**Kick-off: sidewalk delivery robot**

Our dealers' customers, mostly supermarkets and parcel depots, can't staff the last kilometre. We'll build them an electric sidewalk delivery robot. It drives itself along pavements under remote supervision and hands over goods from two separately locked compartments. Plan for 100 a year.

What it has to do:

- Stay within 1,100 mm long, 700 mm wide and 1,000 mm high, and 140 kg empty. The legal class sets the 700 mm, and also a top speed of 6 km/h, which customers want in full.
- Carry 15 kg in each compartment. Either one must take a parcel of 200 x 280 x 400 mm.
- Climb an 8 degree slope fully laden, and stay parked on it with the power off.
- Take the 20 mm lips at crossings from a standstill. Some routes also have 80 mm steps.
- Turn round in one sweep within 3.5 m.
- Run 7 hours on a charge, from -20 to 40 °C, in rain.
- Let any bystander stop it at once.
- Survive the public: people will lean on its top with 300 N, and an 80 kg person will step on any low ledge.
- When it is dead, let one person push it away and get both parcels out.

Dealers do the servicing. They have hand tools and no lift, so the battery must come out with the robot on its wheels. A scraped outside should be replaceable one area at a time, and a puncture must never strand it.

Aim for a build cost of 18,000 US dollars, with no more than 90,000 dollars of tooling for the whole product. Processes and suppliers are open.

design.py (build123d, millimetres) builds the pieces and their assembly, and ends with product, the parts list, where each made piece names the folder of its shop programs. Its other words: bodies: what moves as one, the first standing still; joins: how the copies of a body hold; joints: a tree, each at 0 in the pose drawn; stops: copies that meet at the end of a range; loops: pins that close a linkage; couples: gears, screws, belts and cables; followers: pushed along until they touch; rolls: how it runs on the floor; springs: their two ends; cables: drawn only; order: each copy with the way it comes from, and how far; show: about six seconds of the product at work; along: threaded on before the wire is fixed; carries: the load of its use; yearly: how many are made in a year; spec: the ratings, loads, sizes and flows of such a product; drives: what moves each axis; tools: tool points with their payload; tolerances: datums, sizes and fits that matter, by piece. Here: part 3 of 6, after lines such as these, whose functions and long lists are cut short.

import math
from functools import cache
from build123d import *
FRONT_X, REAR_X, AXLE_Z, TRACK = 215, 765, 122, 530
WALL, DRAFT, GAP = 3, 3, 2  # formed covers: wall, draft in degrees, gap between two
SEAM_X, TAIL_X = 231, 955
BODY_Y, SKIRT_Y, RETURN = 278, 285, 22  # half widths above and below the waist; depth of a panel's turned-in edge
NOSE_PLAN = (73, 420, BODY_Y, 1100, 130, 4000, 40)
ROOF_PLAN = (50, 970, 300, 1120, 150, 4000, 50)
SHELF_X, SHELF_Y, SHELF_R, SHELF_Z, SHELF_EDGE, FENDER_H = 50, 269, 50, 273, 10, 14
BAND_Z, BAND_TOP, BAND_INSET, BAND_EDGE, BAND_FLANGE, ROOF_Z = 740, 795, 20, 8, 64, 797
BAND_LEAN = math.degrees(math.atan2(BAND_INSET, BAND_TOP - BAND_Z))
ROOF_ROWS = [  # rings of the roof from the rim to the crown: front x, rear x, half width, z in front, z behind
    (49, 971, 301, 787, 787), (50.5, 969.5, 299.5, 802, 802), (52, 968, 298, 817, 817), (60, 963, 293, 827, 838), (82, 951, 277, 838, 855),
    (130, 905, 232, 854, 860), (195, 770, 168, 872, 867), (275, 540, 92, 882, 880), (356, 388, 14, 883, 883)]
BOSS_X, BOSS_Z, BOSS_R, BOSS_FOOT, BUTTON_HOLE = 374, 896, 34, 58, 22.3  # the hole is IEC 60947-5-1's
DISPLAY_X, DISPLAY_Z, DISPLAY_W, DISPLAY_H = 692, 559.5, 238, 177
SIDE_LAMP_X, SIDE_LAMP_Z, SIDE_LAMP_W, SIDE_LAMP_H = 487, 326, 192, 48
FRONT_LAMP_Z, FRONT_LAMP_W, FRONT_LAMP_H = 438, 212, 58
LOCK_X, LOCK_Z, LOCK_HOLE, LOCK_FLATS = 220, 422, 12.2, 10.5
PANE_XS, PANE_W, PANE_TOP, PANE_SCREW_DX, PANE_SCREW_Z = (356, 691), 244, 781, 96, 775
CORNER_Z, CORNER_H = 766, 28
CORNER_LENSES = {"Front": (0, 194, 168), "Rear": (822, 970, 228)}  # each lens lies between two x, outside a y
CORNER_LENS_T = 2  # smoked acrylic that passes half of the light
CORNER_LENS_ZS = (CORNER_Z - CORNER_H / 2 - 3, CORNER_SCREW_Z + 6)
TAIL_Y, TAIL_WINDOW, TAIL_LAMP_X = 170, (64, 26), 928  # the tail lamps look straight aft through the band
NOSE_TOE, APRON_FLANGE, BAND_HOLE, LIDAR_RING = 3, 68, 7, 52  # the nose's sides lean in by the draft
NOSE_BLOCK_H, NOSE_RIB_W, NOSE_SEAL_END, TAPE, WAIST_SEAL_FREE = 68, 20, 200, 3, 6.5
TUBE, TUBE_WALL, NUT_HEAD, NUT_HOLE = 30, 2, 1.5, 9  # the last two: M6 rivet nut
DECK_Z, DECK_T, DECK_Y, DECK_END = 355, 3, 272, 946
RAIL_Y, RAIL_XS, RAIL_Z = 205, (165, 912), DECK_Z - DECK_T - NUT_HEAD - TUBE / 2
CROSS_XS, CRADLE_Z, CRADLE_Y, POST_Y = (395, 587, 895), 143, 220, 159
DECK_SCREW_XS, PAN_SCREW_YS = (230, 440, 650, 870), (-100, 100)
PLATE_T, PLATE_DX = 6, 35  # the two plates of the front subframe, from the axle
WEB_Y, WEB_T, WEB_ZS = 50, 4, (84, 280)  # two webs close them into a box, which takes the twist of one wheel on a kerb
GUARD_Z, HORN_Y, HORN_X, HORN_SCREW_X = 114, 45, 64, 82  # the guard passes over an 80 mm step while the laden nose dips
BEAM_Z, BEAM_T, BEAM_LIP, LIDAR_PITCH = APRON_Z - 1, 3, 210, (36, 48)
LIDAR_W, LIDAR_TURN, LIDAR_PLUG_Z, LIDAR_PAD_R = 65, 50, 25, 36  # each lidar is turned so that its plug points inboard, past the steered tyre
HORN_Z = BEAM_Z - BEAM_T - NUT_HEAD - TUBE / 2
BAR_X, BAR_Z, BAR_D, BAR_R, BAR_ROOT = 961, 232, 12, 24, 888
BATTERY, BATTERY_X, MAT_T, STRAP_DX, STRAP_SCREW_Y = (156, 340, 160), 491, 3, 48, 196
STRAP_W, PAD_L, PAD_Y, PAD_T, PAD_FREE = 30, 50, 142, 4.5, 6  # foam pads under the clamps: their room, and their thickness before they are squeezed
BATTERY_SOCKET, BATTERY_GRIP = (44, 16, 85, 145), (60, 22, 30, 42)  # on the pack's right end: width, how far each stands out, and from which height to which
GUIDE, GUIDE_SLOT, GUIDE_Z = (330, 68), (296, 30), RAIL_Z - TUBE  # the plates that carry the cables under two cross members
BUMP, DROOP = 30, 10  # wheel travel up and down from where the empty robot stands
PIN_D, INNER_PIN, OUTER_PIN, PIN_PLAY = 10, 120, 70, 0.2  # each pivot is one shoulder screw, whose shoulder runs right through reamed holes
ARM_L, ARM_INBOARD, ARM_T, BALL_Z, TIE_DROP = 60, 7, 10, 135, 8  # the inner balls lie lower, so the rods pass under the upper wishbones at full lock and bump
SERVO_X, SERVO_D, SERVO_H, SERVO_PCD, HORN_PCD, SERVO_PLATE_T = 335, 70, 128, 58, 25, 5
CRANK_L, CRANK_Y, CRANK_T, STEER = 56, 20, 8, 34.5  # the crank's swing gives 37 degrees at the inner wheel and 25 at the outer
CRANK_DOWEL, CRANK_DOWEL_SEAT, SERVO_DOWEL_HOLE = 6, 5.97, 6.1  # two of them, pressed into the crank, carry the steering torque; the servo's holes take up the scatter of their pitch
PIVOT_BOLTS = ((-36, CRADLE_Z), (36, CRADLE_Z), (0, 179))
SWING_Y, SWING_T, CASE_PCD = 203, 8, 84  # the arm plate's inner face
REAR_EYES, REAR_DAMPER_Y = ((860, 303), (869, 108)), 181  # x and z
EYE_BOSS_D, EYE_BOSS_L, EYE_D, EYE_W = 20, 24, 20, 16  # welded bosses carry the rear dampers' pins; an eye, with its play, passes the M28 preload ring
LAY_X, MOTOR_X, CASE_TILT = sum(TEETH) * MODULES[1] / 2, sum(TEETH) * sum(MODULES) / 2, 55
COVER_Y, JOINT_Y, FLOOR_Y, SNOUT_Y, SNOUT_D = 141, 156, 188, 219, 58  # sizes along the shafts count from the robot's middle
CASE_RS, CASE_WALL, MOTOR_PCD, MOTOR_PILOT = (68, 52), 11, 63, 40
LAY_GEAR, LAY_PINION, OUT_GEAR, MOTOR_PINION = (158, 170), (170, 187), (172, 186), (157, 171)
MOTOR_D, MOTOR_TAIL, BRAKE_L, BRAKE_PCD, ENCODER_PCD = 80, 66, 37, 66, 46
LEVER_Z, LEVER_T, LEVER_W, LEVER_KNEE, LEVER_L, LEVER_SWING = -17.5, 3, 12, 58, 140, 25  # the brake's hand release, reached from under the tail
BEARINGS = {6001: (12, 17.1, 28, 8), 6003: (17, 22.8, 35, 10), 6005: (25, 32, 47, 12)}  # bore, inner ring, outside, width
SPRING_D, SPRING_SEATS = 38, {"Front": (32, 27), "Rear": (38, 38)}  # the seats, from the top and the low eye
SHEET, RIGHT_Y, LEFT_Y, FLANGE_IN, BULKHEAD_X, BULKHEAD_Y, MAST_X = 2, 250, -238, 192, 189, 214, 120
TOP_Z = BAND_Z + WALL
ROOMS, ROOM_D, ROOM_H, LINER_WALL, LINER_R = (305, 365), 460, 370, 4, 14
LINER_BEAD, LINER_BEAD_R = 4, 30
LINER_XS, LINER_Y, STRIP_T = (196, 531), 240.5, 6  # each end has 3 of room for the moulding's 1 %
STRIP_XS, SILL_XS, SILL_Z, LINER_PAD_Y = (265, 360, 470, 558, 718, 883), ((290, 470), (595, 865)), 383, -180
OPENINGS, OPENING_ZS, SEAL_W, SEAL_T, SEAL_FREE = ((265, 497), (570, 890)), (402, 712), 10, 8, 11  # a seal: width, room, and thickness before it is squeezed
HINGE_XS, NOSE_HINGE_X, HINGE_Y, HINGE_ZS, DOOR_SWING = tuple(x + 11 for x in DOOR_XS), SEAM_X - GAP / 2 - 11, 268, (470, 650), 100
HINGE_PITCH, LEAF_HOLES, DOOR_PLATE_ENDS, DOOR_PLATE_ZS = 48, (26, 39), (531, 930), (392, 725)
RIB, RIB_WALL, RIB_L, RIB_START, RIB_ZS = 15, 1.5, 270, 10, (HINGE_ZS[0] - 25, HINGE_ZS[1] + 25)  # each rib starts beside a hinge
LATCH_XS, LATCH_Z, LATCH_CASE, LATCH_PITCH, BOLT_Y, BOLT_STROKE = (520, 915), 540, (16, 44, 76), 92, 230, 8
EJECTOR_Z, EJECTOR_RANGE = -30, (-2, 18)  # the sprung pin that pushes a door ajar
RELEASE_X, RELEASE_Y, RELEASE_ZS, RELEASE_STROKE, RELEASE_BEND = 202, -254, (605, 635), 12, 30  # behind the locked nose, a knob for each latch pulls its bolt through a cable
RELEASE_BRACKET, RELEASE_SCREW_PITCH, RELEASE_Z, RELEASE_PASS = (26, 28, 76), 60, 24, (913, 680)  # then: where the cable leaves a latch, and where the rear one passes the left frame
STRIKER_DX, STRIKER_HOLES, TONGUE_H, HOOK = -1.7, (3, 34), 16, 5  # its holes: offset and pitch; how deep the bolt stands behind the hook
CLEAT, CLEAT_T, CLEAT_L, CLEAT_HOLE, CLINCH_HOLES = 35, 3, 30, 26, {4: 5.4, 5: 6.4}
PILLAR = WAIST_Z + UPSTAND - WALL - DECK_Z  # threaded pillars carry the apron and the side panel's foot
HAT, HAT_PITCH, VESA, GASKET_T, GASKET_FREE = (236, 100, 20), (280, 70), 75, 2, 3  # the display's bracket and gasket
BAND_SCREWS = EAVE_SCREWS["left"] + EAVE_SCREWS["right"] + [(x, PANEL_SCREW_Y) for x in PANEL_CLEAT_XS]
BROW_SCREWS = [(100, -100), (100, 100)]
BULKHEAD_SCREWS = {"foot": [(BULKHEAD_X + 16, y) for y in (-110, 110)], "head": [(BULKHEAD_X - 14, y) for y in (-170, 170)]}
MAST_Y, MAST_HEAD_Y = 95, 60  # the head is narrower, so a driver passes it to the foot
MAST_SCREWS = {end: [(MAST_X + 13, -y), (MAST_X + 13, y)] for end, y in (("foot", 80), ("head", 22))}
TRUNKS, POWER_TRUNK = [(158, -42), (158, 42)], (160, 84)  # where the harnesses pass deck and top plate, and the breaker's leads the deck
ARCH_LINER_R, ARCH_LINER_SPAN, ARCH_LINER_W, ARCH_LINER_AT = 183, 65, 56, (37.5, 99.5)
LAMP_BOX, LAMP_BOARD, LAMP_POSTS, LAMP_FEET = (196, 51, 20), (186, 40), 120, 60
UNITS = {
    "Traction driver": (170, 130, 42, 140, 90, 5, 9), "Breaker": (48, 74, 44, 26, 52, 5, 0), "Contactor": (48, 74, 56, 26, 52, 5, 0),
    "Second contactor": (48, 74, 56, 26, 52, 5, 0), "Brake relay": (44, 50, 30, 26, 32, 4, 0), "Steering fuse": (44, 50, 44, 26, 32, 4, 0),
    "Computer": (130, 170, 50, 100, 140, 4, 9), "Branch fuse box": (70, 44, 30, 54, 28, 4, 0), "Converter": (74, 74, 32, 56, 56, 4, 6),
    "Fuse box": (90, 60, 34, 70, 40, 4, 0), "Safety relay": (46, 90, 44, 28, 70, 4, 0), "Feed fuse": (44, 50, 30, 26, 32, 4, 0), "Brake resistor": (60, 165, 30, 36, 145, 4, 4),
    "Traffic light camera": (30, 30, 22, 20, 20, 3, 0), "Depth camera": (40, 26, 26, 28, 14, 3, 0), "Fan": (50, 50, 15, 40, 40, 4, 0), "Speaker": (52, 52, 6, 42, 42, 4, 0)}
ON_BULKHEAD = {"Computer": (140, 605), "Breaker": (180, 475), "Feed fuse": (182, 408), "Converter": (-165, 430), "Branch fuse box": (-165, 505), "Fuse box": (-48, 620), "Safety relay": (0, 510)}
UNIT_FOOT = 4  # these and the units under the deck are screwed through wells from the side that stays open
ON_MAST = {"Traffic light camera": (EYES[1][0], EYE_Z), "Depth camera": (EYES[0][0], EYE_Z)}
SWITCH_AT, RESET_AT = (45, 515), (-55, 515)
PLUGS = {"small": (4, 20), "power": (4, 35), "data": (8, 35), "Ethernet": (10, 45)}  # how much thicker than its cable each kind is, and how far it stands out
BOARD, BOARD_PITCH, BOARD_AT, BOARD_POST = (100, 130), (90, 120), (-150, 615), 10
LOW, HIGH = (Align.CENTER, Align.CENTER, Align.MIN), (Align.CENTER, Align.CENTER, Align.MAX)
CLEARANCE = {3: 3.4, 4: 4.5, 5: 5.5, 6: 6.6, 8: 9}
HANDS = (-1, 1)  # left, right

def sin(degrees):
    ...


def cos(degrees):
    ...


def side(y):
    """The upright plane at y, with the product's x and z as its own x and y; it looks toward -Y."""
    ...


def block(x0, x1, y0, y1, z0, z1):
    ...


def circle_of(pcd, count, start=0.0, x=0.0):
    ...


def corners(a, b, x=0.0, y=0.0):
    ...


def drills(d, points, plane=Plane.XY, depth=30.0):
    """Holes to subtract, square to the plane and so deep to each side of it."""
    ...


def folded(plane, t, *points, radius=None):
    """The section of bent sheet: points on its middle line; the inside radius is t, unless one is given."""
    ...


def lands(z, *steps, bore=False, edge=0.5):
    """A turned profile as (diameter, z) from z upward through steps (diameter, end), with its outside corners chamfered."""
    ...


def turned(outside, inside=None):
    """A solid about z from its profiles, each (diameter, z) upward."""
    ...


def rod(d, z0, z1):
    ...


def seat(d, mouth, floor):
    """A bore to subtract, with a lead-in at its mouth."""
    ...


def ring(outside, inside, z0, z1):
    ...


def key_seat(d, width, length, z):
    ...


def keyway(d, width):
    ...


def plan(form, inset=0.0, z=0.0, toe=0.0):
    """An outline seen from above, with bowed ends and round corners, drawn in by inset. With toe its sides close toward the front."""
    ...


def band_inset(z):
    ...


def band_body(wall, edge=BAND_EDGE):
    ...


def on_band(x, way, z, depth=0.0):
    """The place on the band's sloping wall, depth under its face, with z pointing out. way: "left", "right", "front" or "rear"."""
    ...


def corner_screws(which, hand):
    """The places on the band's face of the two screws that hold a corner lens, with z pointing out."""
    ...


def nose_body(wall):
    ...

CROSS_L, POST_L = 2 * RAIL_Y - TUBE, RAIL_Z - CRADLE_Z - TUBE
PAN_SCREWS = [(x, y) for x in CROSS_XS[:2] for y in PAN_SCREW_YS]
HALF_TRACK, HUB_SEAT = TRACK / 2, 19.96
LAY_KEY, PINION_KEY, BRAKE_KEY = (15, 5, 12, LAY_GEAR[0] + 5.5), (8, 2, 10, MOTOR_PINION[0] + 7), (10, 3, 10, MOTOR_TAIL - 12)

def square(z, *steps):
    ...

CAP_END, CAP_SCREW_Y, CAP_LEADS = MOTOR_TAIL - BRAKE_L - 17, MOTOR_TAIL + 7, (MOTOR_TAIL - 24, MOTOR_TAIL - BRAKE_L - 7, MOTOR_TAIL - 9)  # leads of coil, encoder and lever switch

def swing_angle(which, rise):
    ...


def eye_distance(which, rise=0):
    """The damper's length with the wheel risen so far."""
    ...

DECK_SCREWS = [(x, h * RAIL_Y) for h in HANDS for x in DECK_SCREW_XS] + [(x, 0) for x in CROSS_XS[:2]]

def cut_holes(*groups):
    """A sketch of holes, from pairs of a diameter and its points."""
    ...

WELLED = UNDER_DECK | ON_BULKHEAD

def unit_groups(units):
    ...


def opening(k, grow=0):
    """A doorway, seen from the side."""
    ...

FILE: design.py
LAMP_FOOT_HOLES = [(h * LAMP_FEET / 2, FRONT_LAMP_Z) for h in HANDS]


def make_mast():
    """Carries the front cameras, the front lamp, the main switch and the reset button. A driver reaches through it to the units on the bulkhead."""
    x, foot, head = MAST_X + SHEET / 2, DECK_Z + SHEET / 2, TOP_Z - SHEET / 2
    with BuildPart() as mast:
        extrude(folded(side(0), SHEET, (x + 20, foot), (x, foot), (x, head), (x + 20, head)), amount=MAST_Y, both=True)
        add([block(x - 3, x + 30, h * MAST_HEAD_Y, h * BODY_Y, TOP_Z - 8, TOP_Z) for h in HANDS], mode=Mode.SUBTRACT)
        add(drills(CLEARANCE[5], MAST_SCREWS["foot"], Plane.XY.offset(foot), SHEET), mode=Mode.SUBTRACT)
        add(drills(CLINCH_HOLES[5], MAST_SCREWS["head"], Plane.XY.offset(head), SHEET), mode=Mode.SUBTRACT)
        with BuildSketch(Plane.YZ.offset(x)):
            add(cut_holes((CLEARANCE[3], LAMP_FOOT_HOLES), (BUTTON_HOLE, [SWITCH_AT, RESET_AT]), (20, [(0, FRONT_LAMP_Z)]), (10, ON_MAST.values()), *unit_groups(ON_MAST)))
            add(cut_holes((14, [(y, z) for _, holes in unit_groups(ON_BULKHEAD) for y, z in holes if abs(y) < MAST_Y])))
            with Locations((0, 668)):
                RectangleRounded(130, 90, 15)
        extrude(amount=SHEET, both=True, mode=Mode.SUBTRACT)
    return mast.part


def make_top_plate():
    with BuildPart() as plate:
        with BuildSketch(Plane.XY.offset(TOP_Z)):
            add(plan(ROOF_PLAN, BAND_INSET + 10))
            add(cut_holes((CLEARANCE[5], BAND_SCREWS + BULKHEAD_SCREWS["head"] + MAST_SCREWS["head"]), (CLINCH_HOLES[5], BROW_SCREWS), (30, TRUNKS)), mode=Mode.SUBTRACT)
        extrude(amount=SHEET)
    return plate.part


def liner_body(k, wall):
    x, z = LINER_XS[k], DECK_Z + STRIP_T
    size = [v + 2 * LINER_WALL for v in (ROOMS[k], ROOM_D, ROOM_H)]
    back, middle, out = LINER_Y - size[1], x + size[0] / 2, LINER_BEAD_R - LINER_BEAD
    with BuildPart() as body:
        add(block(x + wall, x + size[0] - wall, back + wall, LINER_Y - wall, z + wall, z + size[2] - wall))
        fillet(body.edges(), LINER_R - wall)
        for y in (back + size[1] / 3, LINER_Y - size[1] / 3):  # two beads all round, and one up the back, keep the walls from bowing
            with BuildSketch(side(y), mode=Mode.PRIVATE) as path:
                with Locations((middle, z + size[2] / 2)):
                    RectangleRounded(size[0] + 2 * out, size[2] + 2 * out, 2 * LINER_R + LINER_BEAD_R)
            with BuildSketch(Plane((middle, y, z - out), z_dir=(1, 0, 0))):
                Circle(LINER_BEAD_R + wall)
            sweep(path=path.sketch.wire(), mode=Mode.SUBTRACT)
        with Locations((middle, back - out, z)):
            Cylinder(LINER_BEAD_R + wall, size[2], align=LOW, mode=Mode.SUBTRACT)
    return body.part


def liner(k):
    """Its floor is closed: two screws under the sill draw it onto its seal, and pads under the top plate hold it down."""
    with BuildPart() as tub:
        add(liner_body(k, 0))
        add(liner_body(k, LINER_WALL), mode=Mode.SUBTRACT)
        extrude(side(LINER_Y) * opening(k), amount=LINER_WALL + 2, both=True, mode=Mode.SUBTRACT)
        add(drills(NUT_HOLE, [(x, SILL_Z) for x in SILL_XS[k]], side(LINER_Y), LINER_WALL + 1), mode=Mode.SUBTRACT)
    return tub.part


def make_front_liner():
    return liner(0)


def make_rear_liner():
    return liner(1)


def make_liner_strip():
    with BuildPart() as strip:
        with BuildSketch():
            RectangleRounded(30, 2 * FLANGE_IN - 14, 5)
        extrude(amount=STRIP_T)
    return strip.part


def make_liner_pad():
    with BuildPart() as pad:
        with BuildSketch():
            RectangleRounded(40, 50, 3)
        extrude(amount=PAD_FREE)
    return pad.part


def seal(k):
    """Its x and y are the product's X and Z."""
    with BuildPart() as frame:
        with BuildSketch():
            add(opening(k, SEAL_W))
            add(opening(k), mode=Mode.SUBTRACT)
        extrude(amount=SEAL_FREE)
    return frame.part


def make_front_seal():
    return seal(0)


def make_rear_seal():
    return seal(1)


PLATE_Y = RIGHT_Y + SEAL_T  # the inner face of the doors


def leaf_screws(k):
    return [(HINGE_XS[k] + x, z) for z in HINGE_ZS for x in LEAF_HOLES]


def striker_screws(k):
    return [(LATCH_XS[k] + STRIKER_DX + STRIKER_HOLES[0], LATCH_Z + h * STRIKER_HOLES[1] / 2) for h in HANDS]


def door_plate(k):
    """Its x and y are the product's X and Z."""
    x0, x1, (z0, z1) = HINGE_XS[k] + 8, DOOR_PLATE_ENDS[k], DOOR_PLATE_ZS
    with BuildPart() as plate:
        with BuildSketch() as outline:
            Polygon((x0, z0), (x1, z0), *([(x1, z1 - 28), (x1 - 23, z1)] if k else [(x1, z1)]), (x0, z1), align=None)
            fillet(outline.vertices(), 5)
            add(cut_holes((CLEARANCE[4], leaf_screws(k)), (CLINCH_HOLES[4], striker_screws(k))), mode=Mode.SUBTRACT)
        extrude(amount=SHEET)
    return plate.part


def make_front_door_plate():
    return door_plate(0)


def make_rear_door_plate():
    return door_plate(1)


def make_door_rib():
    with BuildPart() as rib:
        with BuildSketch(Plane.YZ):
            Rectangle(RIB, RIB)
            Rectangle(RIB - 2 * RIB_WALL, RIB - 2 * RIB_WALL, mode=Mode.SUBTRACT)
        extrude(amount=RIB_L / 2, both=True)
    return rib.part


def make_striker():
    """A hook that stands out from the door's inner face, y = 0. Slots set its height."""
    reach, top, (dx, pitch) = PLATE_Y - BOLT_Y, TONGUE_H / 2, STRIKER_HOLES
    with BuildPart() as striker:
        with BuildSketch(Plane.XZ):
            with Locations((dx + 1, 0)):
                RectangleRounded(16, pitch + 14, 2)
            with Locations((1.5 * SHEET, 0)):
                Rectangle(20, TONGUE_H + 2 * SHEET, align=(Align.MAX, Align.CENTER), mode=Mode.SUBTRACT)
            with Locations(*[(dx, h * pitch / 2) for h in HANDS]):
                SlotOverall(CLEARANCE[4] + 2, CLEARANCE[4], rotation=90, mode=Mode.SUBTRACT)
        extrude(amount=SHEET)
        with BuildSketch():
            with Locations((1.5 * SHEET, -2 * SHEET)):
                Circle(2 * SHEET)
                Circle(SHEET, mode=Mode.SUBTRACT)
                Rectangle(2 * SHEET, 2 * SHEET, align=(Align.MAX, Align.MIN), mode=Mode.INTERSECT)
        extrude(amount=top, both=True)
        add(block(-SHEET / 2, SHEET / 2, -reach - 10, -2 * SHEET, -top, top))
        add([block(0, 2 * SHEET, -SHEET, 0, h * top, h * (top + SHEET)) for h in HANDS], mode=Mode.SUBTRACT)  # relief for the bend
        with BuildSketch(Plane.YZ):
            with Locations((1 - reach, top)):
                RectangleRounded(8.2, 2 * (HOOK + 2), 1)
            Polygon((-reach - 10, top - 2), (-reach - 8, top), (-reach - 10, top), align=None)  # lead-in
        extrude(amount=SHEET, both=True, mode=Mode.SUBTRACT)
    return striker.part


def make_nose_block():
    """Bonded into the nose cover; a hinge's leaf lies in its pocket."""
    z, y = HINGE_ZS[0], PLATE_Y + SHEET
    with BuildPart() as part:
        add(block(NOSE_HINGE_X - 52, NOSE_HINGE_X - 10, y - 4, BODY_Y, z - NOSE_BLOCK_H / 2, z + NOSE_BLOCK_H / 2))
        add(nose_body(WALL), mode=Mode.INTERSECT)
        add(block(0, SEAM_X, y, BODY_Y, z - 16.3, z + 16.3), mode=Mode.SUBTRACT)
        add(drills(CLEARANCE[4], [(NOSE_HINGE_X - x, z) for x in LEAF_HOLES], side(y), 5), mode=Mode.SUBTRACT)
    return part.part


def make_cleat():
    """Its face x = 0 is bonded to a cover; its face z = 0 is screwed. The hole takes a screw or an M5 clinch nut."""
    with BuildPart() as cleat:
        with BuildSketch(Plane.XZ):
            Polygon((0, 0), (CLEAT, 0), (CLEAT, CLEAT_T), (CLEAT_T, CLEAT_T), (CLEAT_T, CLEAT), (0, CLEAT), align=None)
        extrude(amount=CLEAT_L / 2, both=True)
        add(drills(CLINCH_HOLES[5], [(CLEAT_HOLE, 0)]), mode=Mode.SUBTRACT)
    return cleat.part


def make_arch_liner():
    """Its flange, on z = 0, is bonded to the skirt."""
    r = ARCH_LINER_R
    with BuildPart() as guard:
        with BuildSketch(Plane.XZ.rotated((0, 0, -ARCH_LINER_SPAN / 2))):
            Polygon((r, 0), (r + 14, 0), (r + 14, 2), (r + 4, 2), (r + 2, 4), (r + 2, ARCH_LINER_W), (r, ARCH_LINER_W), align=None)
        revolve(axis=Axis.Z, revolution_arc=ARCH_LINER_SPAN)
    return guard.part


# ======================================================================================================== Windows and lamps
def flat_pane(w, h, t, holes=()):
    with BuildPart() as pane:
        with BuildSketch():
            RectangleRounded(w, h, 4)
            if holes:
                add(cut_holes(*holes), mode=Mode.SUBTRACT)
        extrude(amount=t)
    return pane.part


PANE_H, PANE_RISE = 44, 9.5  # the pane's middle lies so far under its screws; it laps the sill by 5, and is bonded all round


def make_band_window():
    return flat_pane(PANE_W + 16, PANE_H, WALL, [(CLEARANCE[4], [(h * PANE_SCREW_DX, PANE_RISE) for h in HANDS])])


def make_side_lens():
    return flat_pane(SIDE_LAMP_W + 14, SIDE_LAMP_H + 12, WALL)


FRONT_LENS, SENSOR_PANE, PANE_T = (FRONT_LAMP_W + 20, FRONT_LAMP_H + 18), (136, 70), 2
BOW_R = NOSE_PLAN[3] - WALL

def bowed_pane(w, h):
    """Bent hot to the nose's bow, about z."""
    span = math.degrees(w / (BOW_R - PANE_T / 2))
    with BuildPart() as pane:
        with BuildSketch(Plane.XZ):
            with Locations((BOW_R - PANE_T / 2, 0)):
                Rectangle(PANE_T, h)
        revolve(axis=Axis.Z, revolution_arc=span)
    return pane.part


def make_front_lens():
    return bowed_pane(*FRONT_LENS)


def make_sensor_window():
    return bowed_pane(*SENSOR_PANE)


def corner_lens(which, hand):
    x0, x1, y = CORNER_LENSES[which]
    with BuildPart() as lens:
        add(block(x0, x1, hand * y, hand * ROOF_PLAN[2], *CORNER_LENS_ZS))
        add(band_body(WALL), mode=Mode.INTERSECT)
        add(band_body(WALL + CORNER_LENS_T), mode=Mode.SUBTRACT)
        add([drills(CLEARANCE[3], [(0, 0)], place, 3 * WALL) for place in corner_screws(which, hand)], mode=Mode.SUBTRACT)
    return lens.part


def make_front_left_lens():
    return corner_lens("Front", -1)


def make_front_right_lens():
    return corner_lens("Front", 1)


def make_rear_left_lens():
    return corner_lens("Rear", -1)


def make_rear_right_lens():
    return corner_lens("Rear", 1)


TAIL_LENS = (TAIL_WINDOW[0] + 12, TAIL_WINDOW[1] + 10)


def make_tail_lens():
    return flat_pane(*TAIL_LENS, WALL)


def tail_lens_place(hand):
    """On the band's inner face, as the chord of its bow."""
    bow, z = ROOF_PLAN[5], CORNER_Z + WALL * sin(BAND_LEAN)
    turn, r = hand * math.degrees(math.asin(TAIL_Y / bow)), bow - band_inset(z) - WALL / cos(BAND_LEAN)
    return Pos(ROOF_PLAN[1] - bow, 0, z) * Rot(0, 0, turn) * at(math.sqrt(r * r - (TAIL_LENS[0] / 2) ** 2), 0, 0, (-cos(BAND_LEAN), 0, sin(BAND_LEAN)), RIGHT)


LAMP_POST_H = 10


def make_lamp_housing():
    """Its floor lies on z = 0."""
    w, h, depth = LAMP_BOX
    with BuildPart() as housing:
        with BuildSketch():
            RectangleRounded(w, h, 8)
        extrude(amount=depth)
        with BuildSketch(Plane.XY.offset(2)):
            RectangleRounded(w - 4, h - 4, 6)
        extrude(amount=depth, mode=Mode.SUBTRACT)
        for pitch, top, pilot in ((LAMP_POSTS, LAMP_POST_H, (1.5, LAMP_POST_H)), (LAMP_FEET, LAMP_POST_H - 0.5, (0, LAMP_POST_H - 1.8))):  # blind, so the housing stays tight
            with Locations(*[(k * pitch / 2, 0) for k in HANDS]):
                Cylinder(3.5, top, align=LOW)
                add(rod(2.3, *pilot), mode=Mode.SUBTRACT)
        add(drills(8, [(0, 0)]), mode=Mode.SUBTRACT)
    return housing.part


def bare_board(w, h, holes):
    with BuildPart() as board:
        with BuildSketch():
            RectangleRounded(w, h, 3)
            add(cut_holes(*holes), mode=Mode.SUBTRACT)
        extrude(amount=1.6)
    return board.part


LAMP_BOARD_HOLES = [(k * LAMP_POSTS / 2, 0) for k in HANDS]


def make_lamp_board():
    return bare_board(*LAMP_BOARD, [(3.2, LAMP_BOARD_HOLES)])


def make_body_board():
    return bare_board(*BOARD, [(3.2, corners(*BOARD_PITCH))])


def make_roof_cleat():
    """Bonded into the roof's rim, and screwed through a band window. As it sits on the right."""
    half, lean = ROOF_PLAN[2], (ROOF_ROWS[0][2] - ROOF_ROWS[1][2]) / (ROOF_ROWS[1][3] - ROOF_ROWS[0][3])
    behind = lambda z: (half - band_inset(z) - 2 * WALL / cos(BAND_LEAN), z)
    rim = lambda z: (half - WALL - 0.1 - (z - ROOF_Z) * lean, z)
    with BuildPart() as cleat:
        with BuildSketch(Plane.YZ):
            Polygon(behind(PANE_SCREW_Z - 7), behind(ROOF_Z + 1), rim(ROOF_Z + 1), rim(ROOF_Z + 12), (half - 16, ROOF_Z + 12), (half - 26, PANE_SCREW_Z - 3), align=None)
        extrude(amount=14, both=True)
        add(drills(5, [(0, 0)], on_band(0, "right", PANE_SCREW_Z, 2 * WALL), 7.5), mode=Mode.SUBTRACT)
    return cleat.part


def make_display_gasket():
    """Soft EPDM foam, squeezed by a third."""
    with BuildPart() as gasket:
        with BuildSketch():
            RectangleRounded(DISPLAY_W + 18, DISPLAY_H + 18, 5)
            RectangleRounded(DISPLAY_W + 3, DISPLAY_H + 3, 3, mode=Mode.SUBTRACT)
        extrude(amount=GASKET_FREE)
    return gasket.part


# ======================================================================================================== Bought parts
@cache
def screw(standard, d, length):
    """ISO4762 cap, ISO7380 button, ISO7380-2 flanged button or TAPPING pan head."""
    head, height = {"ISO4762": {3: (5.5, 3), 4: (7, 4), 5: (8.5, 5), 8: (13, 8)}, "ISO7380": {3: (5.7, 1.65), 4: (7.6, 2.2), 5: (9.5, 2.75), 6: (10.5, 3.3), 8: (14, 4.4)}, "ISO7380-2": {5: (11.8, 2.75)}, "TAPPING": {2.9: (5.5, 2.4)}}[standard][d]
    crown = [(head, 0.9 * height), (0.89 * head, height)] if standard == "ISO4762" else [(head, 0.15 * height), (0.9 * head, 0.4 * height), (0.7 * head, 0.74 * height), (0.42 * head, height)]
    with BuildPart() as part:
        add(turned([(0.77 * d, -length), (d, 0.12 * d - length), (d, 0), (head, 0), *crown]))
        with BuildSketch(Plane.XY.offset(height)):
            RegularPolygon(d * (0.38 if standard == "ISO4762" else 0.3), 6, major_radius=False)
        extrude(amount=-0.55 * height, mode=Mode.SUBTRACT)
    return part.part


def set_screw(d, length):
    with BuildPart() as part:
        add(turned([(0.76 * d, -length), (d, 0.12 * d - length), (d, 0)]))
        with BuildSketch():
            RegularPolygon(d / 4, 6, major_radius=False)
        extrude(amount=-d / 2, mode=Mode.SUBTRACT)
    return part.part


@cache
def nut(d, flats, height, collar=0.0):
    with BuildPart() as part:
        with BuildSketch():
            RegularPolygon(flats / 2, 6, major_radius=False)
        extrude(amount=height)
        if collar:
            add(turned([(0.94 * flats, height), (0.8 * flats, height + collar)]))
        add(rod(d, 0, height + collar), mode=Mode.SUBTRACT)
    return part.part


def make_axle_nut():
    with BuildPart() as part:
        add([nut(12, 18, 13), ring(24, 12, 0, 2.5)])
    return part.part


@cache
def washer(inside, outside, height):
    return ring(outside, inside, 0, height)


@cache
def clinch_nut(d):
    return turned(square(-0.9, (CLINCH_HOLES[d], 0), ({4: 7.9, 5: 8.7}[d], 2)), square(-0.9, (d, 2)))


def make_rivet_nut():
    return turned(square(-14, (8.9, 0), (13, NUT_HEAD)), square(-14, (6, -7.5), (7.2, NUT_HEAD)))


SHOULDER_SCREWS = {10: (8, 13, 6.25, 2.8, 16, 7), 12: (10, 16, 7.9, 3, 18, 8)}  # ISO 7379: thread, its length, neck, its length, head, its height


@cache
def shoulder_screw(d, length):
    thread, reach, neck, relief, head, height = SHOULDER_SCREWS[d]
    with BuildPart() as part:
        add(turned(square(-reach, (thread, -relief), (neck, 0), (d - 0.02, length), (head, length + height))))
        with BuildSketch(Plane.XY.offset(length + height)):
            RegularPolygon(d / 4, 6, major_radius=False)
        extrude(amount=-0.6 * height, mode=Mode.SUBTRACT)
    return part.part


@cache
def bush(bore, length):
    return turned([(bore + 1.4, 1 - length), (bore + 2, 1.8 - length), (bore + 2, 0), (bore + 8, 0), (bore + 8, 1)], square(1 - length, (bore + 0.04, 1)))


@cache
def inner_ring(size):
    bore, shoulder, _, width = BEARINGS[size]
    return turned(square(0, (shoulder, 0.4 * width), (shoulder - 1.2, 0.6 * width), (shoulder, width)), lands(0, (bore, width), bore=True, edge=0.3))


@cache
def outer_ring(size):
    _, shoulder, outside, width = BEARINGS[size]
    lip = outside - 0.45 * (outside - shoulder)
    return turned(lands(0, (outside, width), edge=0.3), square(0, (lip, 0.3), (shoulder + 0.1, 0.4 * width + 0.02), (shoulder - 1.1, 0.6 * width - 0.02), (shoulder + 0.1, width - 0.3), (lip, width)))


def make_shaft_seal():
    return turned(lands(0, (40, 7)), [(25, 0), (25, 0.8), (27, 1.5), (27, 3.5), (25, 4.5), (27.5, 6), (30, 6), (30, 2), (37, 2), (37, 7)])


@cache
def parallel_key(width, length):
    with BuildPart() as part:
        with BuildSketch():
            SlotOverall(length, width)
        extrude(amount=width)
    return part.part


def make_rod_end():
    """M8 male; the bore runs along y, the stud along -z."""
    with BuildPart() as body:
        Cylinder(12, 9, rotation=(90, 0, 0))
        add(turned([(6.3, -42), (8, -40.8), (8, -17), (9, -13), (9, -10)]))
        Sphere(7.97, mode=Mode.SUBTRACT)
    return body.part


def make_rod_end_ball():
    with BuildPart() as ball:
        Sphere(7.94, rotation=(90, 0, 0))
        Box(16, 12, 16, mode=Mode.INTERSECT)
        Cylinder(4, 12, rotation=(90, 0, 0), mode=Mode.SUBTRACT)
    return ball.part


BRAKE_SCREWS, ENCODER_SCREWS = circle_of(BRAKE_PCD, 3), circle_of(ENCODER_PCD, 2, 90)
MOTOR_PLUG = (MOTOR_D / 2 + 12, 0, COVER_Y - 30)


def make_motor_stator():
    with BuildPart() as case:
        add(turned(square(MOTOR_TAIL, (MOTOR_D, MOTOR_TAIL + 18), (MOTOR_D - 3, COVER_Y - 14), (MOTOR_D, COVER_Y), (MOTOR_PILOT - 0.05, COVER_Y + 2)),
                   square(MOTOR_TAIL, (12.1, MOTOR_TAIL + 13), (45, COVER_Y - 13), (12.1, COVER_Y + 2))))
        add(block(MOTOR_D / 2 - 4, MOTOR_PLUG[0], -10, 10, MOTOR_PLUG[2] - 12, MOTOR_PLUG[2] + 12))  # keyed socket
        add(drills(5, circle_of(MOTOR_PCD, 4, 45), Plane.XY.offset(COVER_Y), 10), mode=Mode.SUBTRACT)
        add(drills(4, BRAKE_SCREWS, Plane.XY.offset(MOTOR_TAIL), 10), mode=Mode.SUBTRACT)
        for h in HANDS:
            add(drills(4, [(0, CAP_SCREW_Y)], side(h * MOTOR_D / 2), 7), mode=Mode.SUBTRACT)
    return case.part


def make_motor_rotor():
    with BuildPart() as rotor:
        add(turned(square(MOTOR_TAIL - BRAKE_L - 7, (6, MOTOR_TAIL - 22), (10, MOTOR_TAIL - 1), (12, MOTOR_TAIL + 13.2), (44, COVER_Y - 13.2), (12, MOTOR_PINION[0]), (7.97, MOTOR_PINION[1]))))
        for key in (PINION_KEY, BRAKE_KEY):
            add(key_seat(*key), mode=Mode.SUBTRACT)
    return rotor.part


def make_brake_body():
    """Flange, three sleeves and the coil housing with its springs; it hangs under z = 0."""
    with BuildPart() as body:
        add([ring(76, 19, -5, 0), ring(76, 19, -BRAKE_L, -14.65), drills(7, BRAKE_SCREWS, Plane.XY.offset(-10), 6)])
        add([drills(4.3, BRAKE_SCREWS, depth=BRAKE_L), drills(3, ENCODER_SCREWS, Plane.XY.offset(-BRAKE_L), 6)], mode=Mode.SUBTRACT)
        with BuildSketch(Plane.XY.offset(LEVER_Z)):  # the lever's way; its ends are the stops
            Circle(27.1)
            for turn in (-LEVER_SWING / 2, 0, LEVER_SWING / 2):
                Rectangle(MOTOR_D / 2, LEVER_W + 0.04, rotation=turn, align=(Align.MAX, Align.CENTER))
            Circle(19.9, mode=Mode.SUBTRACT)
        extrude(amount=LEVER_T / 2 + 0.05, both=True, mode=Mode.SUBTRACT)
    return body.part


def make_brake_lever():
    """Pulled up into its detent, its ramps lift the plate off the disc so that the robot can be pushed, and its switch opens both channels of the safety relay."""
    heading = 180 - CASE_TILT - LEVER_SWING / 2
    with BuildPart() as lever:
        with BuildSketch():
            Circle(27)
            SlotCenterPoint((-LEVER_KNEE / 2, 0), (0, 0), LEVER_W)
            SlotCenterPoint((-LEVER_KNEE + LEVER_L / 2 * cos(heading), LEVER_L / 2 * sin(heading)), (-LEVER_KNEE, 0), LEVER_W)
            Circle(20, mode=Mode.SUBTRACT)
        extrude(amount=LEVER_T / 2, both=True)
    return lever.part


def make_brake_plate():
    with BuildPart() as plate:
        add(ring(75, 19, -14.5, -10.5))
        add(drills(7.4, BRAKE_SCREWS), mode=Mode.SUBTRACT)
    return plate.part


def make_brake_disc():
    with BuildPart() as disc:
        add(turned(square(-19, (18, -10.5), (57, -5)), square(-19, (10, -5))))
        add(keyway(10, 3), mode=Mode.SUBTRACT)
    return disc.part


def make_encoder():
    with BuildPart() as housing:
        add(turned(square(-12, (ENCODER_PCD - 10, -2), (ENCODER_PCD + 9, 0))))
        add(rod(17, -9, 0), mode=Mode.SUBTRACT)
        add(drills(CLEARANCE[3], ENCODER_SCREWS), mode=Mode.SUBTRACT)
    return housing.part


def make_encoder_magnet():
    return ring(16, 6.04, -8, -1)


def make_servo_case():
    with BuildPart() as case:
        add(turned(square(-4, (40, 0), (SERVO_D, 52), (SERVO_D - 8, SERVO_H - 22), (SERVO_D - 4, SERVO_H))))
        add(block(20, SERVO_D / 2 + 6, -10, 10, SERVO_H - 20, SERVO_H - 2))  # keyed socket
        add(turned(square(-4, (36.1, 6), (44.2, 14.2))), mode=Mode.SUBTRACT)
        add(drills(5, circle_of(SERVO_PCD, 4, 45), depth=10), mode=Mode.SUBTRACT)
    return case.part


SERVO_Z = CRADLE_Z + TUBE / 2 + SERVO_PLATE_T
CRANK_Z = BALL_Z - TIE_DROP + 8
HORN_FACE = CRANK_Z + CRANK_T - SERVO_Z


def make_servo_output():
    with BuildPart() as output:
        add(turned(square(HORN_FACE - 5, (9.96, HORN_FACE), (36, 6.1), (44, 14.1))))
        add(drills(5, circle_of(HORN_PCD, 4, 45), Plane.XY.offset(HORN_FACE), 10), mode=Mode.SUBTRACT)
        add([Pos(x, y) * seat(SERVO_DOWEL_HOLE, HORN_FACE, HORN_FACE + CRANK_T + 1) for x, y in circle_of(HORN_PCD, 2)], mode=Mode.SUBTRACT)
    return output.part


def make_battery():
    end = BATTERY[1] / 2
    with BuildPart() as pack:
        Box(*BATTERY, align=LOW)
        fillet(pack.edges().filter_by(Axis.Z), 8)
        for width, out, low, high in (BATTERY_SOCKET, BATTERY_GRIP):  # the keyed plug of all its leads, and the handle
            add(block(-width / 2, width / 2, end, end + out, low, high))
        add(block(6 - width / 2, width / 2 - 6, end, end + out - 6, low, high), mode=Mode.SUBTRACT)
    return pack.part


SOCKETS = {}  # filled by the wiring below


def plug(place, d, kind="small"):
    """A keyed plug in its socket, or a lug under its boot."""
    more, length = PLUGS[kind]
    with BuildPart() as part:
        add([rod(d + more, -1, length), block(0, (d + more) / 2 + 1, -1, 1, -1, 6)])
    return place * part.part


def unit(name):
    """A boxed unit on its base z = 0."""
    length, width, height, _, _, thread, fins = UNITS[name]
    with BuildPart() as part:
        Box(length, width, height, align=LOW)
        fillet(part.edges().filter_by(Axis.Z), 3)
        if fins:
            with Locations((0, 0, height)):
                with GridLocations(length / (fins + 1), 1, fins, 1):
                    Box(length / (fins + 1) * 0.55, width, 8, align=HIGH, mode=Mode.SUBTRACT)
        if "camera" in name:
            add(rod(16, height, MAST_X - NOSE_PLAN[0] - 11))
        if name == "Speaker":
            add(turned([(46, height), (30, 16), (36, 16), (36, 26)]))
            add(turned([(42, 0), (14, 10)]), mode=Mode.SUBTRACT)
        if name == "Fan":
            add(ring(46, 22, 0, height - 2), mode=Mode.SUBTRACT)
            with PolarLocations(17, 4, 45):
                Cylinder(5.5, 2 * height, mode=Mode.SUBTRACT)
        if name in WELLED:
            with Locations(*[(x, y, height) for x, y in corners(*UNITS[name][3:5])]):
                CounterBoreHole(CLEARANCE[thread] / 2, thread + 1, height - UNIT_FOOT)
        else:
            add(drills(thread, corners(*UNITS[name][3:5]), depth=min(10, height)), mode=Mode.SUBTRACT)
        for socket in SOCKETS.get(name, ()):
            add(plug(*socket))
    return part.part


def make_lidar_body():
    ring_z = SHELF_Z - BEAM_Z + 6
    with BuildPart() as body:
        with BuildSketch():
            RectangleRounded(LIDAR_W, LIDAR_W, 13)
        extrude(amount=35)
        add([rod(LIDAR_RING, 35, ring_z), plug(at(LIDAR_W / 2, 0, LIDAR_PLUG_Z, AFT, UP), 5, "Ethernet")])  # M12
        add(drills(3, corners(*LIDAR_PITCH), depth=8), mode=Mode.SUBTRACT)
    return body.part


def make_lidar_dome():
    with BuildPart() as dome:
        with Locations((0, 0, SHELF_Z - BEAM_Z + 4.5)):
            Sphere(23.5)
        split(bisect_by=Plane.XY.offset(SHELF_Z - BEAM_Z + 6))
    return dome.part


def make_camera():
    return turned([(14, -26), (14, 0), (18, 0), (17, 1.5), (11, 2), (7, 3.2)])


def make_display():
    """Its back lies on z = 0."""
    deep = BODY_Y + LEFT_Y - HAT[2]
    with BuildPart() as display:
        with BuildSketch():
            RectangleRounded(DISPLAY_W + 18, DISPLAY_H + 18, 5)
        extrude(amount=deep - WALL - GASKET_T)
        with BuildSketch():
            RectangleRounded(DISPLAY_W, DISPLAY_H, 1.5)
        extrude(amount=deep)
        add(drills(4, corners(VESA, VESA), depth=10), mode=Mode.SUBTRACT)  # VESA MIS-D 75
    return display.part


BUTTON_TRAVEL, CAM_Z = 3.5, -15.1


def make_button_body():
    return turned(square(-42, (21, -14), (22, 0), (46, 3.5)), [(0, -42), (0, -12), (14.1, -12), (14.1, 1), (37.6, 1), (37.6, 3.5)])


def make_button_head():
    return turned([(14, -8), (14, 1 + BUTTON_TRAVEL), (37, 1 + BUTTON_TRAVEL), (37, 7.5), (33, 9.2), (20, 10)])


def make_lock_barrel():
    with BuildPart() as barrel:
        add(turned([(12, -13), (12, 0), (17, 0), (17, 1), (14, 2)], square(-13, (7.1, 0), (9.1, 2))))
        add([block(-6, 6, h * LOCK_FLATS / 2, h * 7, -13, 0) for h in HANDS], mode=Mode.SUBTRACT)
    return barrel.part


def make_lock_plug():
    with BuildPart() as plug:
        add([turned(square(CAM_Z + 2, (7, 0.05), (9, 2))), block(-2.4, 2.4, -2.4, 2.4, CAM_Z + 0.2, CAM_Z + 2)])
        add([block(-2.5, 2.5, -0.7, 0.7, -4, 2), rod(3, CAM_Z, CAM_Z + 8)], mode=Mode.SUBTRACT)
    return plug.part


def make_lock_cam():
    with BuildPart() as cam:
        with BuildSketch(Plane.XY.offset(CAM_Z)):
            with Locations((12, 0)):
                SlotOverall(34, 10)
            Rectangle(4.85, 4.85, mode=Mode.SUBTRACT)
        extrude(amount=2)
    return cam.part


def make_main_switch():
    return turned(square(-34, (21, -12), (22, 0), (30, 4), (20, 14)))


def make_reset_button():
    return turned(square(-34, (21, -12), (22, 0), (29, 6), (22, 7)))


def make_release_bush():
    """The end of a release cable's conduit; it hangs under z = 0."""
    return turned(square(-RELEASE_STROKE - 14, (7, -10), (8, 0), (12, 3)), square(-RELEASE_STROKE - 14, (0, -RELEASE_STROKE - 6), (5.6, -3), (4.1, 3)))


def make_release_knob():
    return turned([(5.5, -RELEASE_STROKE - 6), (5.5, -RELEASE_STROKE - 3), (4, -RELEASE_STROKE - 3), (4, 3.5), (8, 3.5), (8, 10), (16, 13), (16, 16), (13, 18)])


def make_charge_socket():
    with BuildPart() as socket:
        add(turned(square(-34, (21, -12), (22, 0))))
        for size, height in ((40, 4), (36, 9)):
            with BuildSketch():
                RectangleRounded(size, size, 5)
            extrude(amount=height)
    return socket.part


LAMP_SOCKET_L = 10


def make_lamp_socket():
    return turned(square(-LAMP_SOCKET_L, (7, -6), (8, 2), (11, 4)))


def make_pillar():
    with BuildPart() as pillar:
        with BuildSketch():
            RegularPolygon(4, 6, major_radius=False)
        extrude(amount=PILLAR)
        add(rod(5, -6, 0))
        add(rod(5, PILLAR - 11, PILLAR), mode=Mode.SUBTRACT)
    return pillar.part


def make_liner_nut():
    return turned(square(-15, (8.9, 0), (13, NUT_HEAD)), square(-15, (0, -13), (6, -LINER_WALL), (7.2, NUT_HEAD)))


def make_hinge_base():
    """The hinge's axis is z; x runs along the shut door, y outward."""
    foot = RIGHT_Y - HINGE_Y
    with BuildPart() as base:
        add(block(-8, 8, foot, foot + 3, -HINGE_PITCH / 2 - 7, HINGE_PITCH / 2 + 7))
        with BuildSketch():
            Circle(5.5)
            Polygon((0, 0), (8.5 * cos(250), 8.5 * sin(250)), (8.5 * cos(250), foot), (5, foot), (5, 0), align=None)
        extrude(amount=6, both=True)
        add(rod(5, -16, 16))
        add(drills(CLEARANCE[4], [(0, h * HINGE_PITCH / 2) for h in HANDS], side(foot), 4), mode=Mode.SUBTRACT)
    return base.part


def make_hinge_leaf():
    under, stop = PLATE_Y + SHEET - HINGE_Y, 250 - DOOR_SWING
    with BuildPart() as leaf:
        with BuildSketch():
            Circle(5.5)
            Polygon((0, 0), (0, -5.5), (7, under), (LEAF_HOLES[1] + 7, under), (LEAF_HOLES[1] + 7, under + 4), (10, under + 4), align=None)
            Polygon((0, 0), *[(r * cos(a), r * sin(a)) for r, a in ((6.5, 100), (8.3, 128), (8.3, stop))], align=None)  # the stop
        extrude(amount=16, both=True)
        add([rod(5.06, -16, 16), rod(11.4, -6.1, 6.1), block(-2, 5.6, -10, 0, -6.1, 6.1)], mode=Mode.SUBTRACT)
        add(drills(4, [(x, 0) for x in LEAF_HOLES], side(under), 5), mode=Mode.SUBTRACT)
    return leaf.part


EJECTOR_END, EJECTOR_COLLAR = -28, 3


def make_latch_case():
    """It goes into the door frame from outside; its face plate lies on y = 0."""
    (width, deep, height), y = LATCH_CASE, BOLT_Y - RIGHT_Y
    with BuildPart() as case:
        add([block(-width / 2, width / 2, -deep, 0, -height / 2, height / 2), block(-width / 2 - 2, width / 2 + 2, 0, SHEET, -LATCH_PITCH / 2 - 6, LATCH_PITCH / 2 + 6)])
        add(block(-6, 6, y - 13, SHEET, -TONGUE_H / 2 - 2.5, TONGUE_H / 2 + 2.5), mode=Mode.SUBTRACT)
        add(block(-5.05, 5.05, y - 3.05, y + 3.05, TONGUE_H / 2 - HOOK, 28 + BOLT_STROKE), mode=Mode.SUBTRACT)
        add(at_ejector(turned(square(EJECTOR_END + EJECTOR_RANGE[0], (8.1, EJECTOR_END + EJECTOR_COLLAR + EJECTOR_RANGE[1]), (6.1, SHEET)))), mode=Mode.SUBTRACT)
        add([block(h * 4.9, h * 6, y - 3, y + 3, -TONGUE_H / 2 - 2.5, TONGUE_H / 2 - HOOK) for h in HANDS])  # the bolt rests on these ledges
        add(drills(CLEARANCE[4], [(0, h * LATCH_PITCH / 2) for h in HANDS], Plane.XZ, 8), mode=Mode.SUBTRACT)
        add([plug(side(-deep).location, 3.5), plug(side(-deep).location * Pos(0, RELEASE_Z), 4)])  # the lead, and the release cable's ferrule
    return case.part


def at_ejector(shape):
    return Plane((0, 0, EJECTOR_Z), z_dir=(0, 1, 0)) * shape


def make_latch_bolt():
    """Sprung shut; its bevel lets the door be pushed to."""
    y, tip = BOLT_Y - RIGHT_Y, TONGUE_H / 2 - HOOK
    with BuildPart() as bolt:
        with BuildSketch(Plane.YZ):
            Polygon((y - 3, tip), (y - 2, tip), (y + 3, tip + 6), (y + 3, 28), (y - 3, 28), align=None)
        extrude(amount=5, both=True)
    return bolt.part


def make_latch_ejector():
    with BuildPart() as pin:
        add(at_ejector(turned([(8, EJECTOR_END), (8, EJECTOR_END + EJECTOR_COLLAR), (6, EJECTOR_END + EJECTOR_COLLAR), (6, SEAL_T - 1), (4, SEAL_T)])))
    return pin.part


def make_tube_plug():
    with BuildPart() as plug:
        for inset, z, height, mode in ((0, 0, 4, Mode.ADD), (3.2, -13, 13, Mode.ADD), *((TUBE_WALL, -2.8 * k, 0.9, Mode.ADD) for k in range(1, 5)), (4.8, -13, 13, Mode.SUBTRACT)):
            with BuildSketch(Plane.XY.offset(z)):
                RectangleRounded(TUBE - 2 * inset, TUBE - 2 * inset, max(2 * TUBE_WALL - inset, 0.5))
            extrude(amount=height, mode=mode)
    return plug.part


def grommet(hole, bore, t):
    flange = hole + (3 if hole > 10 else 1.6)
    return turned(square(-t - 2, (flange, -t), (hole, 0), (flange, 2)), square(-t - 2, (bore, 2)))


def make_roof_gasket():
    with BuildPart() as tape:
        with BuildSketch(Plane.XY.offset(BAND_TOP - 0.5)):
            add(plan(ROOF_PLAN, 0.3))
            add(plan(ROOF_PLAN, WALL), mode=Mode.SUBTRACT)
        extrude(amount=3)  # the roof squeezes it to 2
    return tape.part


def module(name, length, width, height):
    with BuildPart() as part:
        Box(length, width, height, align=LOW)
        fillet(part.edges().filter_by(Axis.Z), 3)
        for socket in SOCKETS.get(name, ()):
            add(plug(*socket))
    return part.part


# ======================================================================================================== Assembly
UP, DOWN, FORE, AFT, LEFT, RIGHT = (0, 0, 1), (0, 0, -1), (-1, 0, 0), (1, 0, 0), (0, -1, 0), (0, 1, 0)
SIDES = {-1: "left", 1: "right"}
AT, BODIES, JOINS = {}, {"chassis": []}, []
JOINTS, LOOPS, COUPLES, FOLLOWERS, STOPS, COILS, DRIVES, WHEELS = [], [], [], [], [], [], [], []


def at(x, y, z, up=UP, along=None):
    return Plane(origin=(x, y, z), x_dir=along, z_dir=up).location


def lying(y, t):
    """The place of a plate that is drawn in the product's X and Z, with its middle at y."""
    return side(y + t / 2).location


def listed(vector):
    return [round(v, 4) + 0.0 for v in vector]


def join(kind, copies, onto):
    """Joins each copy to one other, or each to its own. Glue between plastic and metal is elastic and 0.6 thick; its line isn't drawn"""
    copies = [copies] if isinstance(copies, str) else copies
    JOINS.extend([a, b, kind] for a, b in zip(copies, [onto] * len(copies) if isinstance(onto, str) else onto))


def joint(moves, on, point, axis, kind="hinge", **words):
    JOINTS.append({"name": moves, "type": kind, "on": on, "moves": moves, "at": listed(point), "axis": listed(axis), **words})


class Stage:
    """A run of assembly steps. Places and ways count in the stage's own frame."""

    def __init__(self, name, body="chassis", frame=Location()):
        self.name, self.body, self.frame, self.steps = name, body, frame, []

    def way(self, vector, place=Location()):
        return listed((self.frame * place * Pos(*vector)).position - (self.frame * place).position)

    def put(self, pieces, places=Location(), way=None, travel=30, body=None, **words):
        """Fits a piece, or the pieces of a bought unit, at each place. It comes from way, or else from its own +z. Gives the copies' names."""
        pieces, bodies = ([v] if isinstance(v, str) else v for v in (pieces, body or self.body))
        steps, names = {}, []
        for place in places if isinstance(places, list) else [places]:
            for k, piece in enumerate(pieces):
                AT.setdefault(piece, []).append(self.frame * place)
                names.append(f"{piece}-{len(AT[piece])}")
                BODIES.setdefault(bodies[k % len(bodies)], []).append(names[-1])
                steps.setdefault(tuple(self.way(way) if way else self.way(UP, place)), []).append(names[-1])
        self.steps += [{"put": copies, "from": list(toward), "travel": travel, **words} for toward, copies in steps.items()]
        return names if len(names) > 1 else names[0]

    def screw(self, kind, d, length, places, body=None, **words):
        return self.put(f"{kind} M{d}x{length}", places, body=body, **{"travel": length + 2} | words)

    def pin(self, length, place, body=None):
        """A pivot's shoulder screw with washer and lock nut; place is the end of its shoulder, and looks toward its head."""
        self.put(f"Shoulder screw {PIN_D}x{length}", place, travel=length + 15, body=body)
        self.put("Washer M8", place * at(0, 0, 0, DOWN), travel=15, body=body)
        self.put("Lock nut M8", place * at(0, 0, -1.6, DOWN), travel=15, body=body)

    def clinch(self, d, places, sheet):
        join("press", self.put(f"Clinch nut M{d}", places, travel=5), sheet)

    def bearing(self, size, place, way, inner, outer, travel=60):
        """inner and outer: the body and the copy that each ring sits on. Under a pressed ring the shaft is k5, but drawn at its nominal size"""
        rings = self.put([f"Inner ring {size}", f"Outer ring {size}"], place, way, travel, [inner[0], outer[0]])
        for ring_copy, (_, seat) in zip(rings, (inner, outer)):
            if seat:
                join("press", ring_copy, seat)
        return rings

    def add(self, stage, way, travel, **words):
        """Fits what was built aside."""
        self.steps += [{"group": stage.name, "steps": stage.steps}, {"put": ["@" + stage.name], "from": self.way(way), "travel": travel, **words}]


def boss_place(x, z, hand):
    return at(x, hand * (REAR_DAMPER_Y + EYE_W / 2), z, (0, hand, 0))

def fit_frame(robot):
    left = robot.put("Rail", at(RAIL_XS[0], -RAIL_Y, RAIL_Z))
    crosses = robot.put("Cross member", [at(x, -CROSS_L / 2, RAIL_Z, UP, RIGHT) for x in CROSS_XS], RIGHT)
    plates = robot.put("Subframe plate", [at(FRONT_X + h * PLATE_DX - PLATE_T / 2, 0, 0, AFT, RIGHT) for h in HANDS], RIGHT)
    rails = [left, robot.put("Rail", at(RAIL_XS[0], RAIL_Y, RAIL_Z), RIGHT)]
    posts = robot.put("Cradle post", [at(x, h * POST_Y, CRADLE_Z + TUBE / 2, RIGHT, UP) for x in CROSS_XS[:2] for h in HANDS], DOWN)
    beams = [robot.put(name, at(x, -CRADLE_Y, CRADLE_Z, DOWN, RIGHT)) for name, x in zip(("Front cradle beam", "Rear cradle beam"), CROSS_XS)]
    webs = robot.put("Subframe web", [lying(h * WEB_Y, WEB_T) for h in HANDS], DOWN, 210)
    horns = robot.put("Horn", [at(HORN_X, h * HORN_Y, HORN_Z) for h in HANDS], FORE)
    shelf = robot.put("Servo plate", at(SERVO_X, 0, SERVO_Z - SERVO_PLATE_T))
    hangers = robot.put("Hanger", [lying(h * (SWING_Y + PLATE_T / 2), PLATE_T) for h in HANDS], DOWN)
    join("weld", robot.put("Damper boss", [boss_place(*REAR_EYES[0], h) for h in HANDS]), hangers)
    join("weld", horns, robot.put("Shelf bar", at(HORN_X - PLATE_T, 0, 0, AFT, RIGHT), FORE))
    bar, guard = robot.put("Rear bar", at(0, 0, BAR_Z), AFT), robot.put("Front guard", at(0, 0, GUARD_Z), FORE)
    for copies, onto in ((crosses + plates, rails[0]), (crosses + plates, rails[1]), (posts, [crosses[0]] * 2 + [crosses[1]] * 2), (posts, [beams[0]] * 2 + [beams[1]] * 2),
                         (webs + horns + [guard], plates[0]), (webs, plates[1]), ([plates[1], beams[0]], shelf), (hangers, rails), (hangers, bar)):
        join("weld", copies, onto)
    face, top = CROSS_XS[1] + TUBE / 2, RAIL_Z + TUBE / 2
    bushes = robot.put("Weld bush", [at(face, h * POST_Y + y, z, AFT) for h in HANDS for y, z in PIVOT_BOLTS], travel=35)
    join("weld", bushes, [t for post in posts[2:] for t in (beams[1], beams[1], post)])
    for tubes, places in (([r for r in rails for _ in DECK_SCREW_XS] + crosses[:2], [at(x, y, top) for x, y in DECK_SCREWS]),
                          ([b for b in beams for _ in PAN_SCREW_YS], [at(x, y, CRADLE_Z - TUBE / 2, DOWN) for x, y in PAN_SCREWS]),
                          (horns, [at(HORN_SCREW_X, h * HORN_Y, HORN_Z + TUBE / 2) for h in HANDS])):
        join("crimp", robot.put("Rivet nut", places, travel=16), tubes)
    ends = [at(x, h * RAIL_Y, RAIL_Z, way, UP) for h in HANDS for x, way in zip(RAIL_XS, (FORE, AFT))] + [at(x, h * CRADLE_Y, CRADLE_Z, (0, h, 0), UP) for x in CROSS_XS[:2] for h in HANDS]
    join("press", robot.put("Tube plug", ends, travel=15), [t for t in rails + beams for _ in HANDS])
    join("glue", robot.put("Cable guide", [at(x + h * TUBE / 2, 0, GUIDE_Z, (h, 0, 0), (0, h, 0)) for x, h in zip(CROSS_XS, HANDS)], travel=10), crosses[:2])


def arm_range(which):
    """The range of a suspension arm. Its spring sets it against the robot's weight, which "load" stands for"""
    return [round(swing_angle(which, rise), 2) for rise in (-DROOP, BUMP)]


def damper(which, hand, top, low, pin, arm):
    """A coil-over between the chassis and an arm; both eyes turn about pin."""
    name, along = f"{SIDES[hand]} {which.lower()} damper", (Vector(top) - Vector(low)).normalized()
    strut, length = Stage(name, name, at(*top, along, Vector(pin).cross(along))), eye_distance(which)
    parts = strut.put([f"{which} damper body", f"{which} damper rod"], body=[name, name + " rod"])
    head, foot = SPRING_SEATS[which]
    spring = strut.put(f"{which} spring", Pos(0, 0, foot - length), travel=round(length))
    strut.put("Preload ring", Pos(0, 0, -head), travel=60)
    joint(name, "chassis", top, pin)
    joint(name + " rod", name, low, along, "slide", range=[round(length - eye_distance(which, rise), 2) for rise in (-DROOP, BUMP)])
    LOOPS.append({"between": [name + " rod", arm], "at": listed(low), "axis": listed(pin)})
    STOPS.extend({"joint": name + " rod", "at": end, "between": parts} for end in JOINTS[-1]["range"])
    COILS.append({"copy": spring, "from": [name, listed(Vector(top) - along * head)], "to": [name + " rod", listed(Vector(low) + along * foot)]})
    return strut


def wheel_frame(x, hand, clock):
    return at(x, hand * HALF_TRACK, AXLE_Z, (0, hand, 0), (cos(clock), 0, sin(clock)))
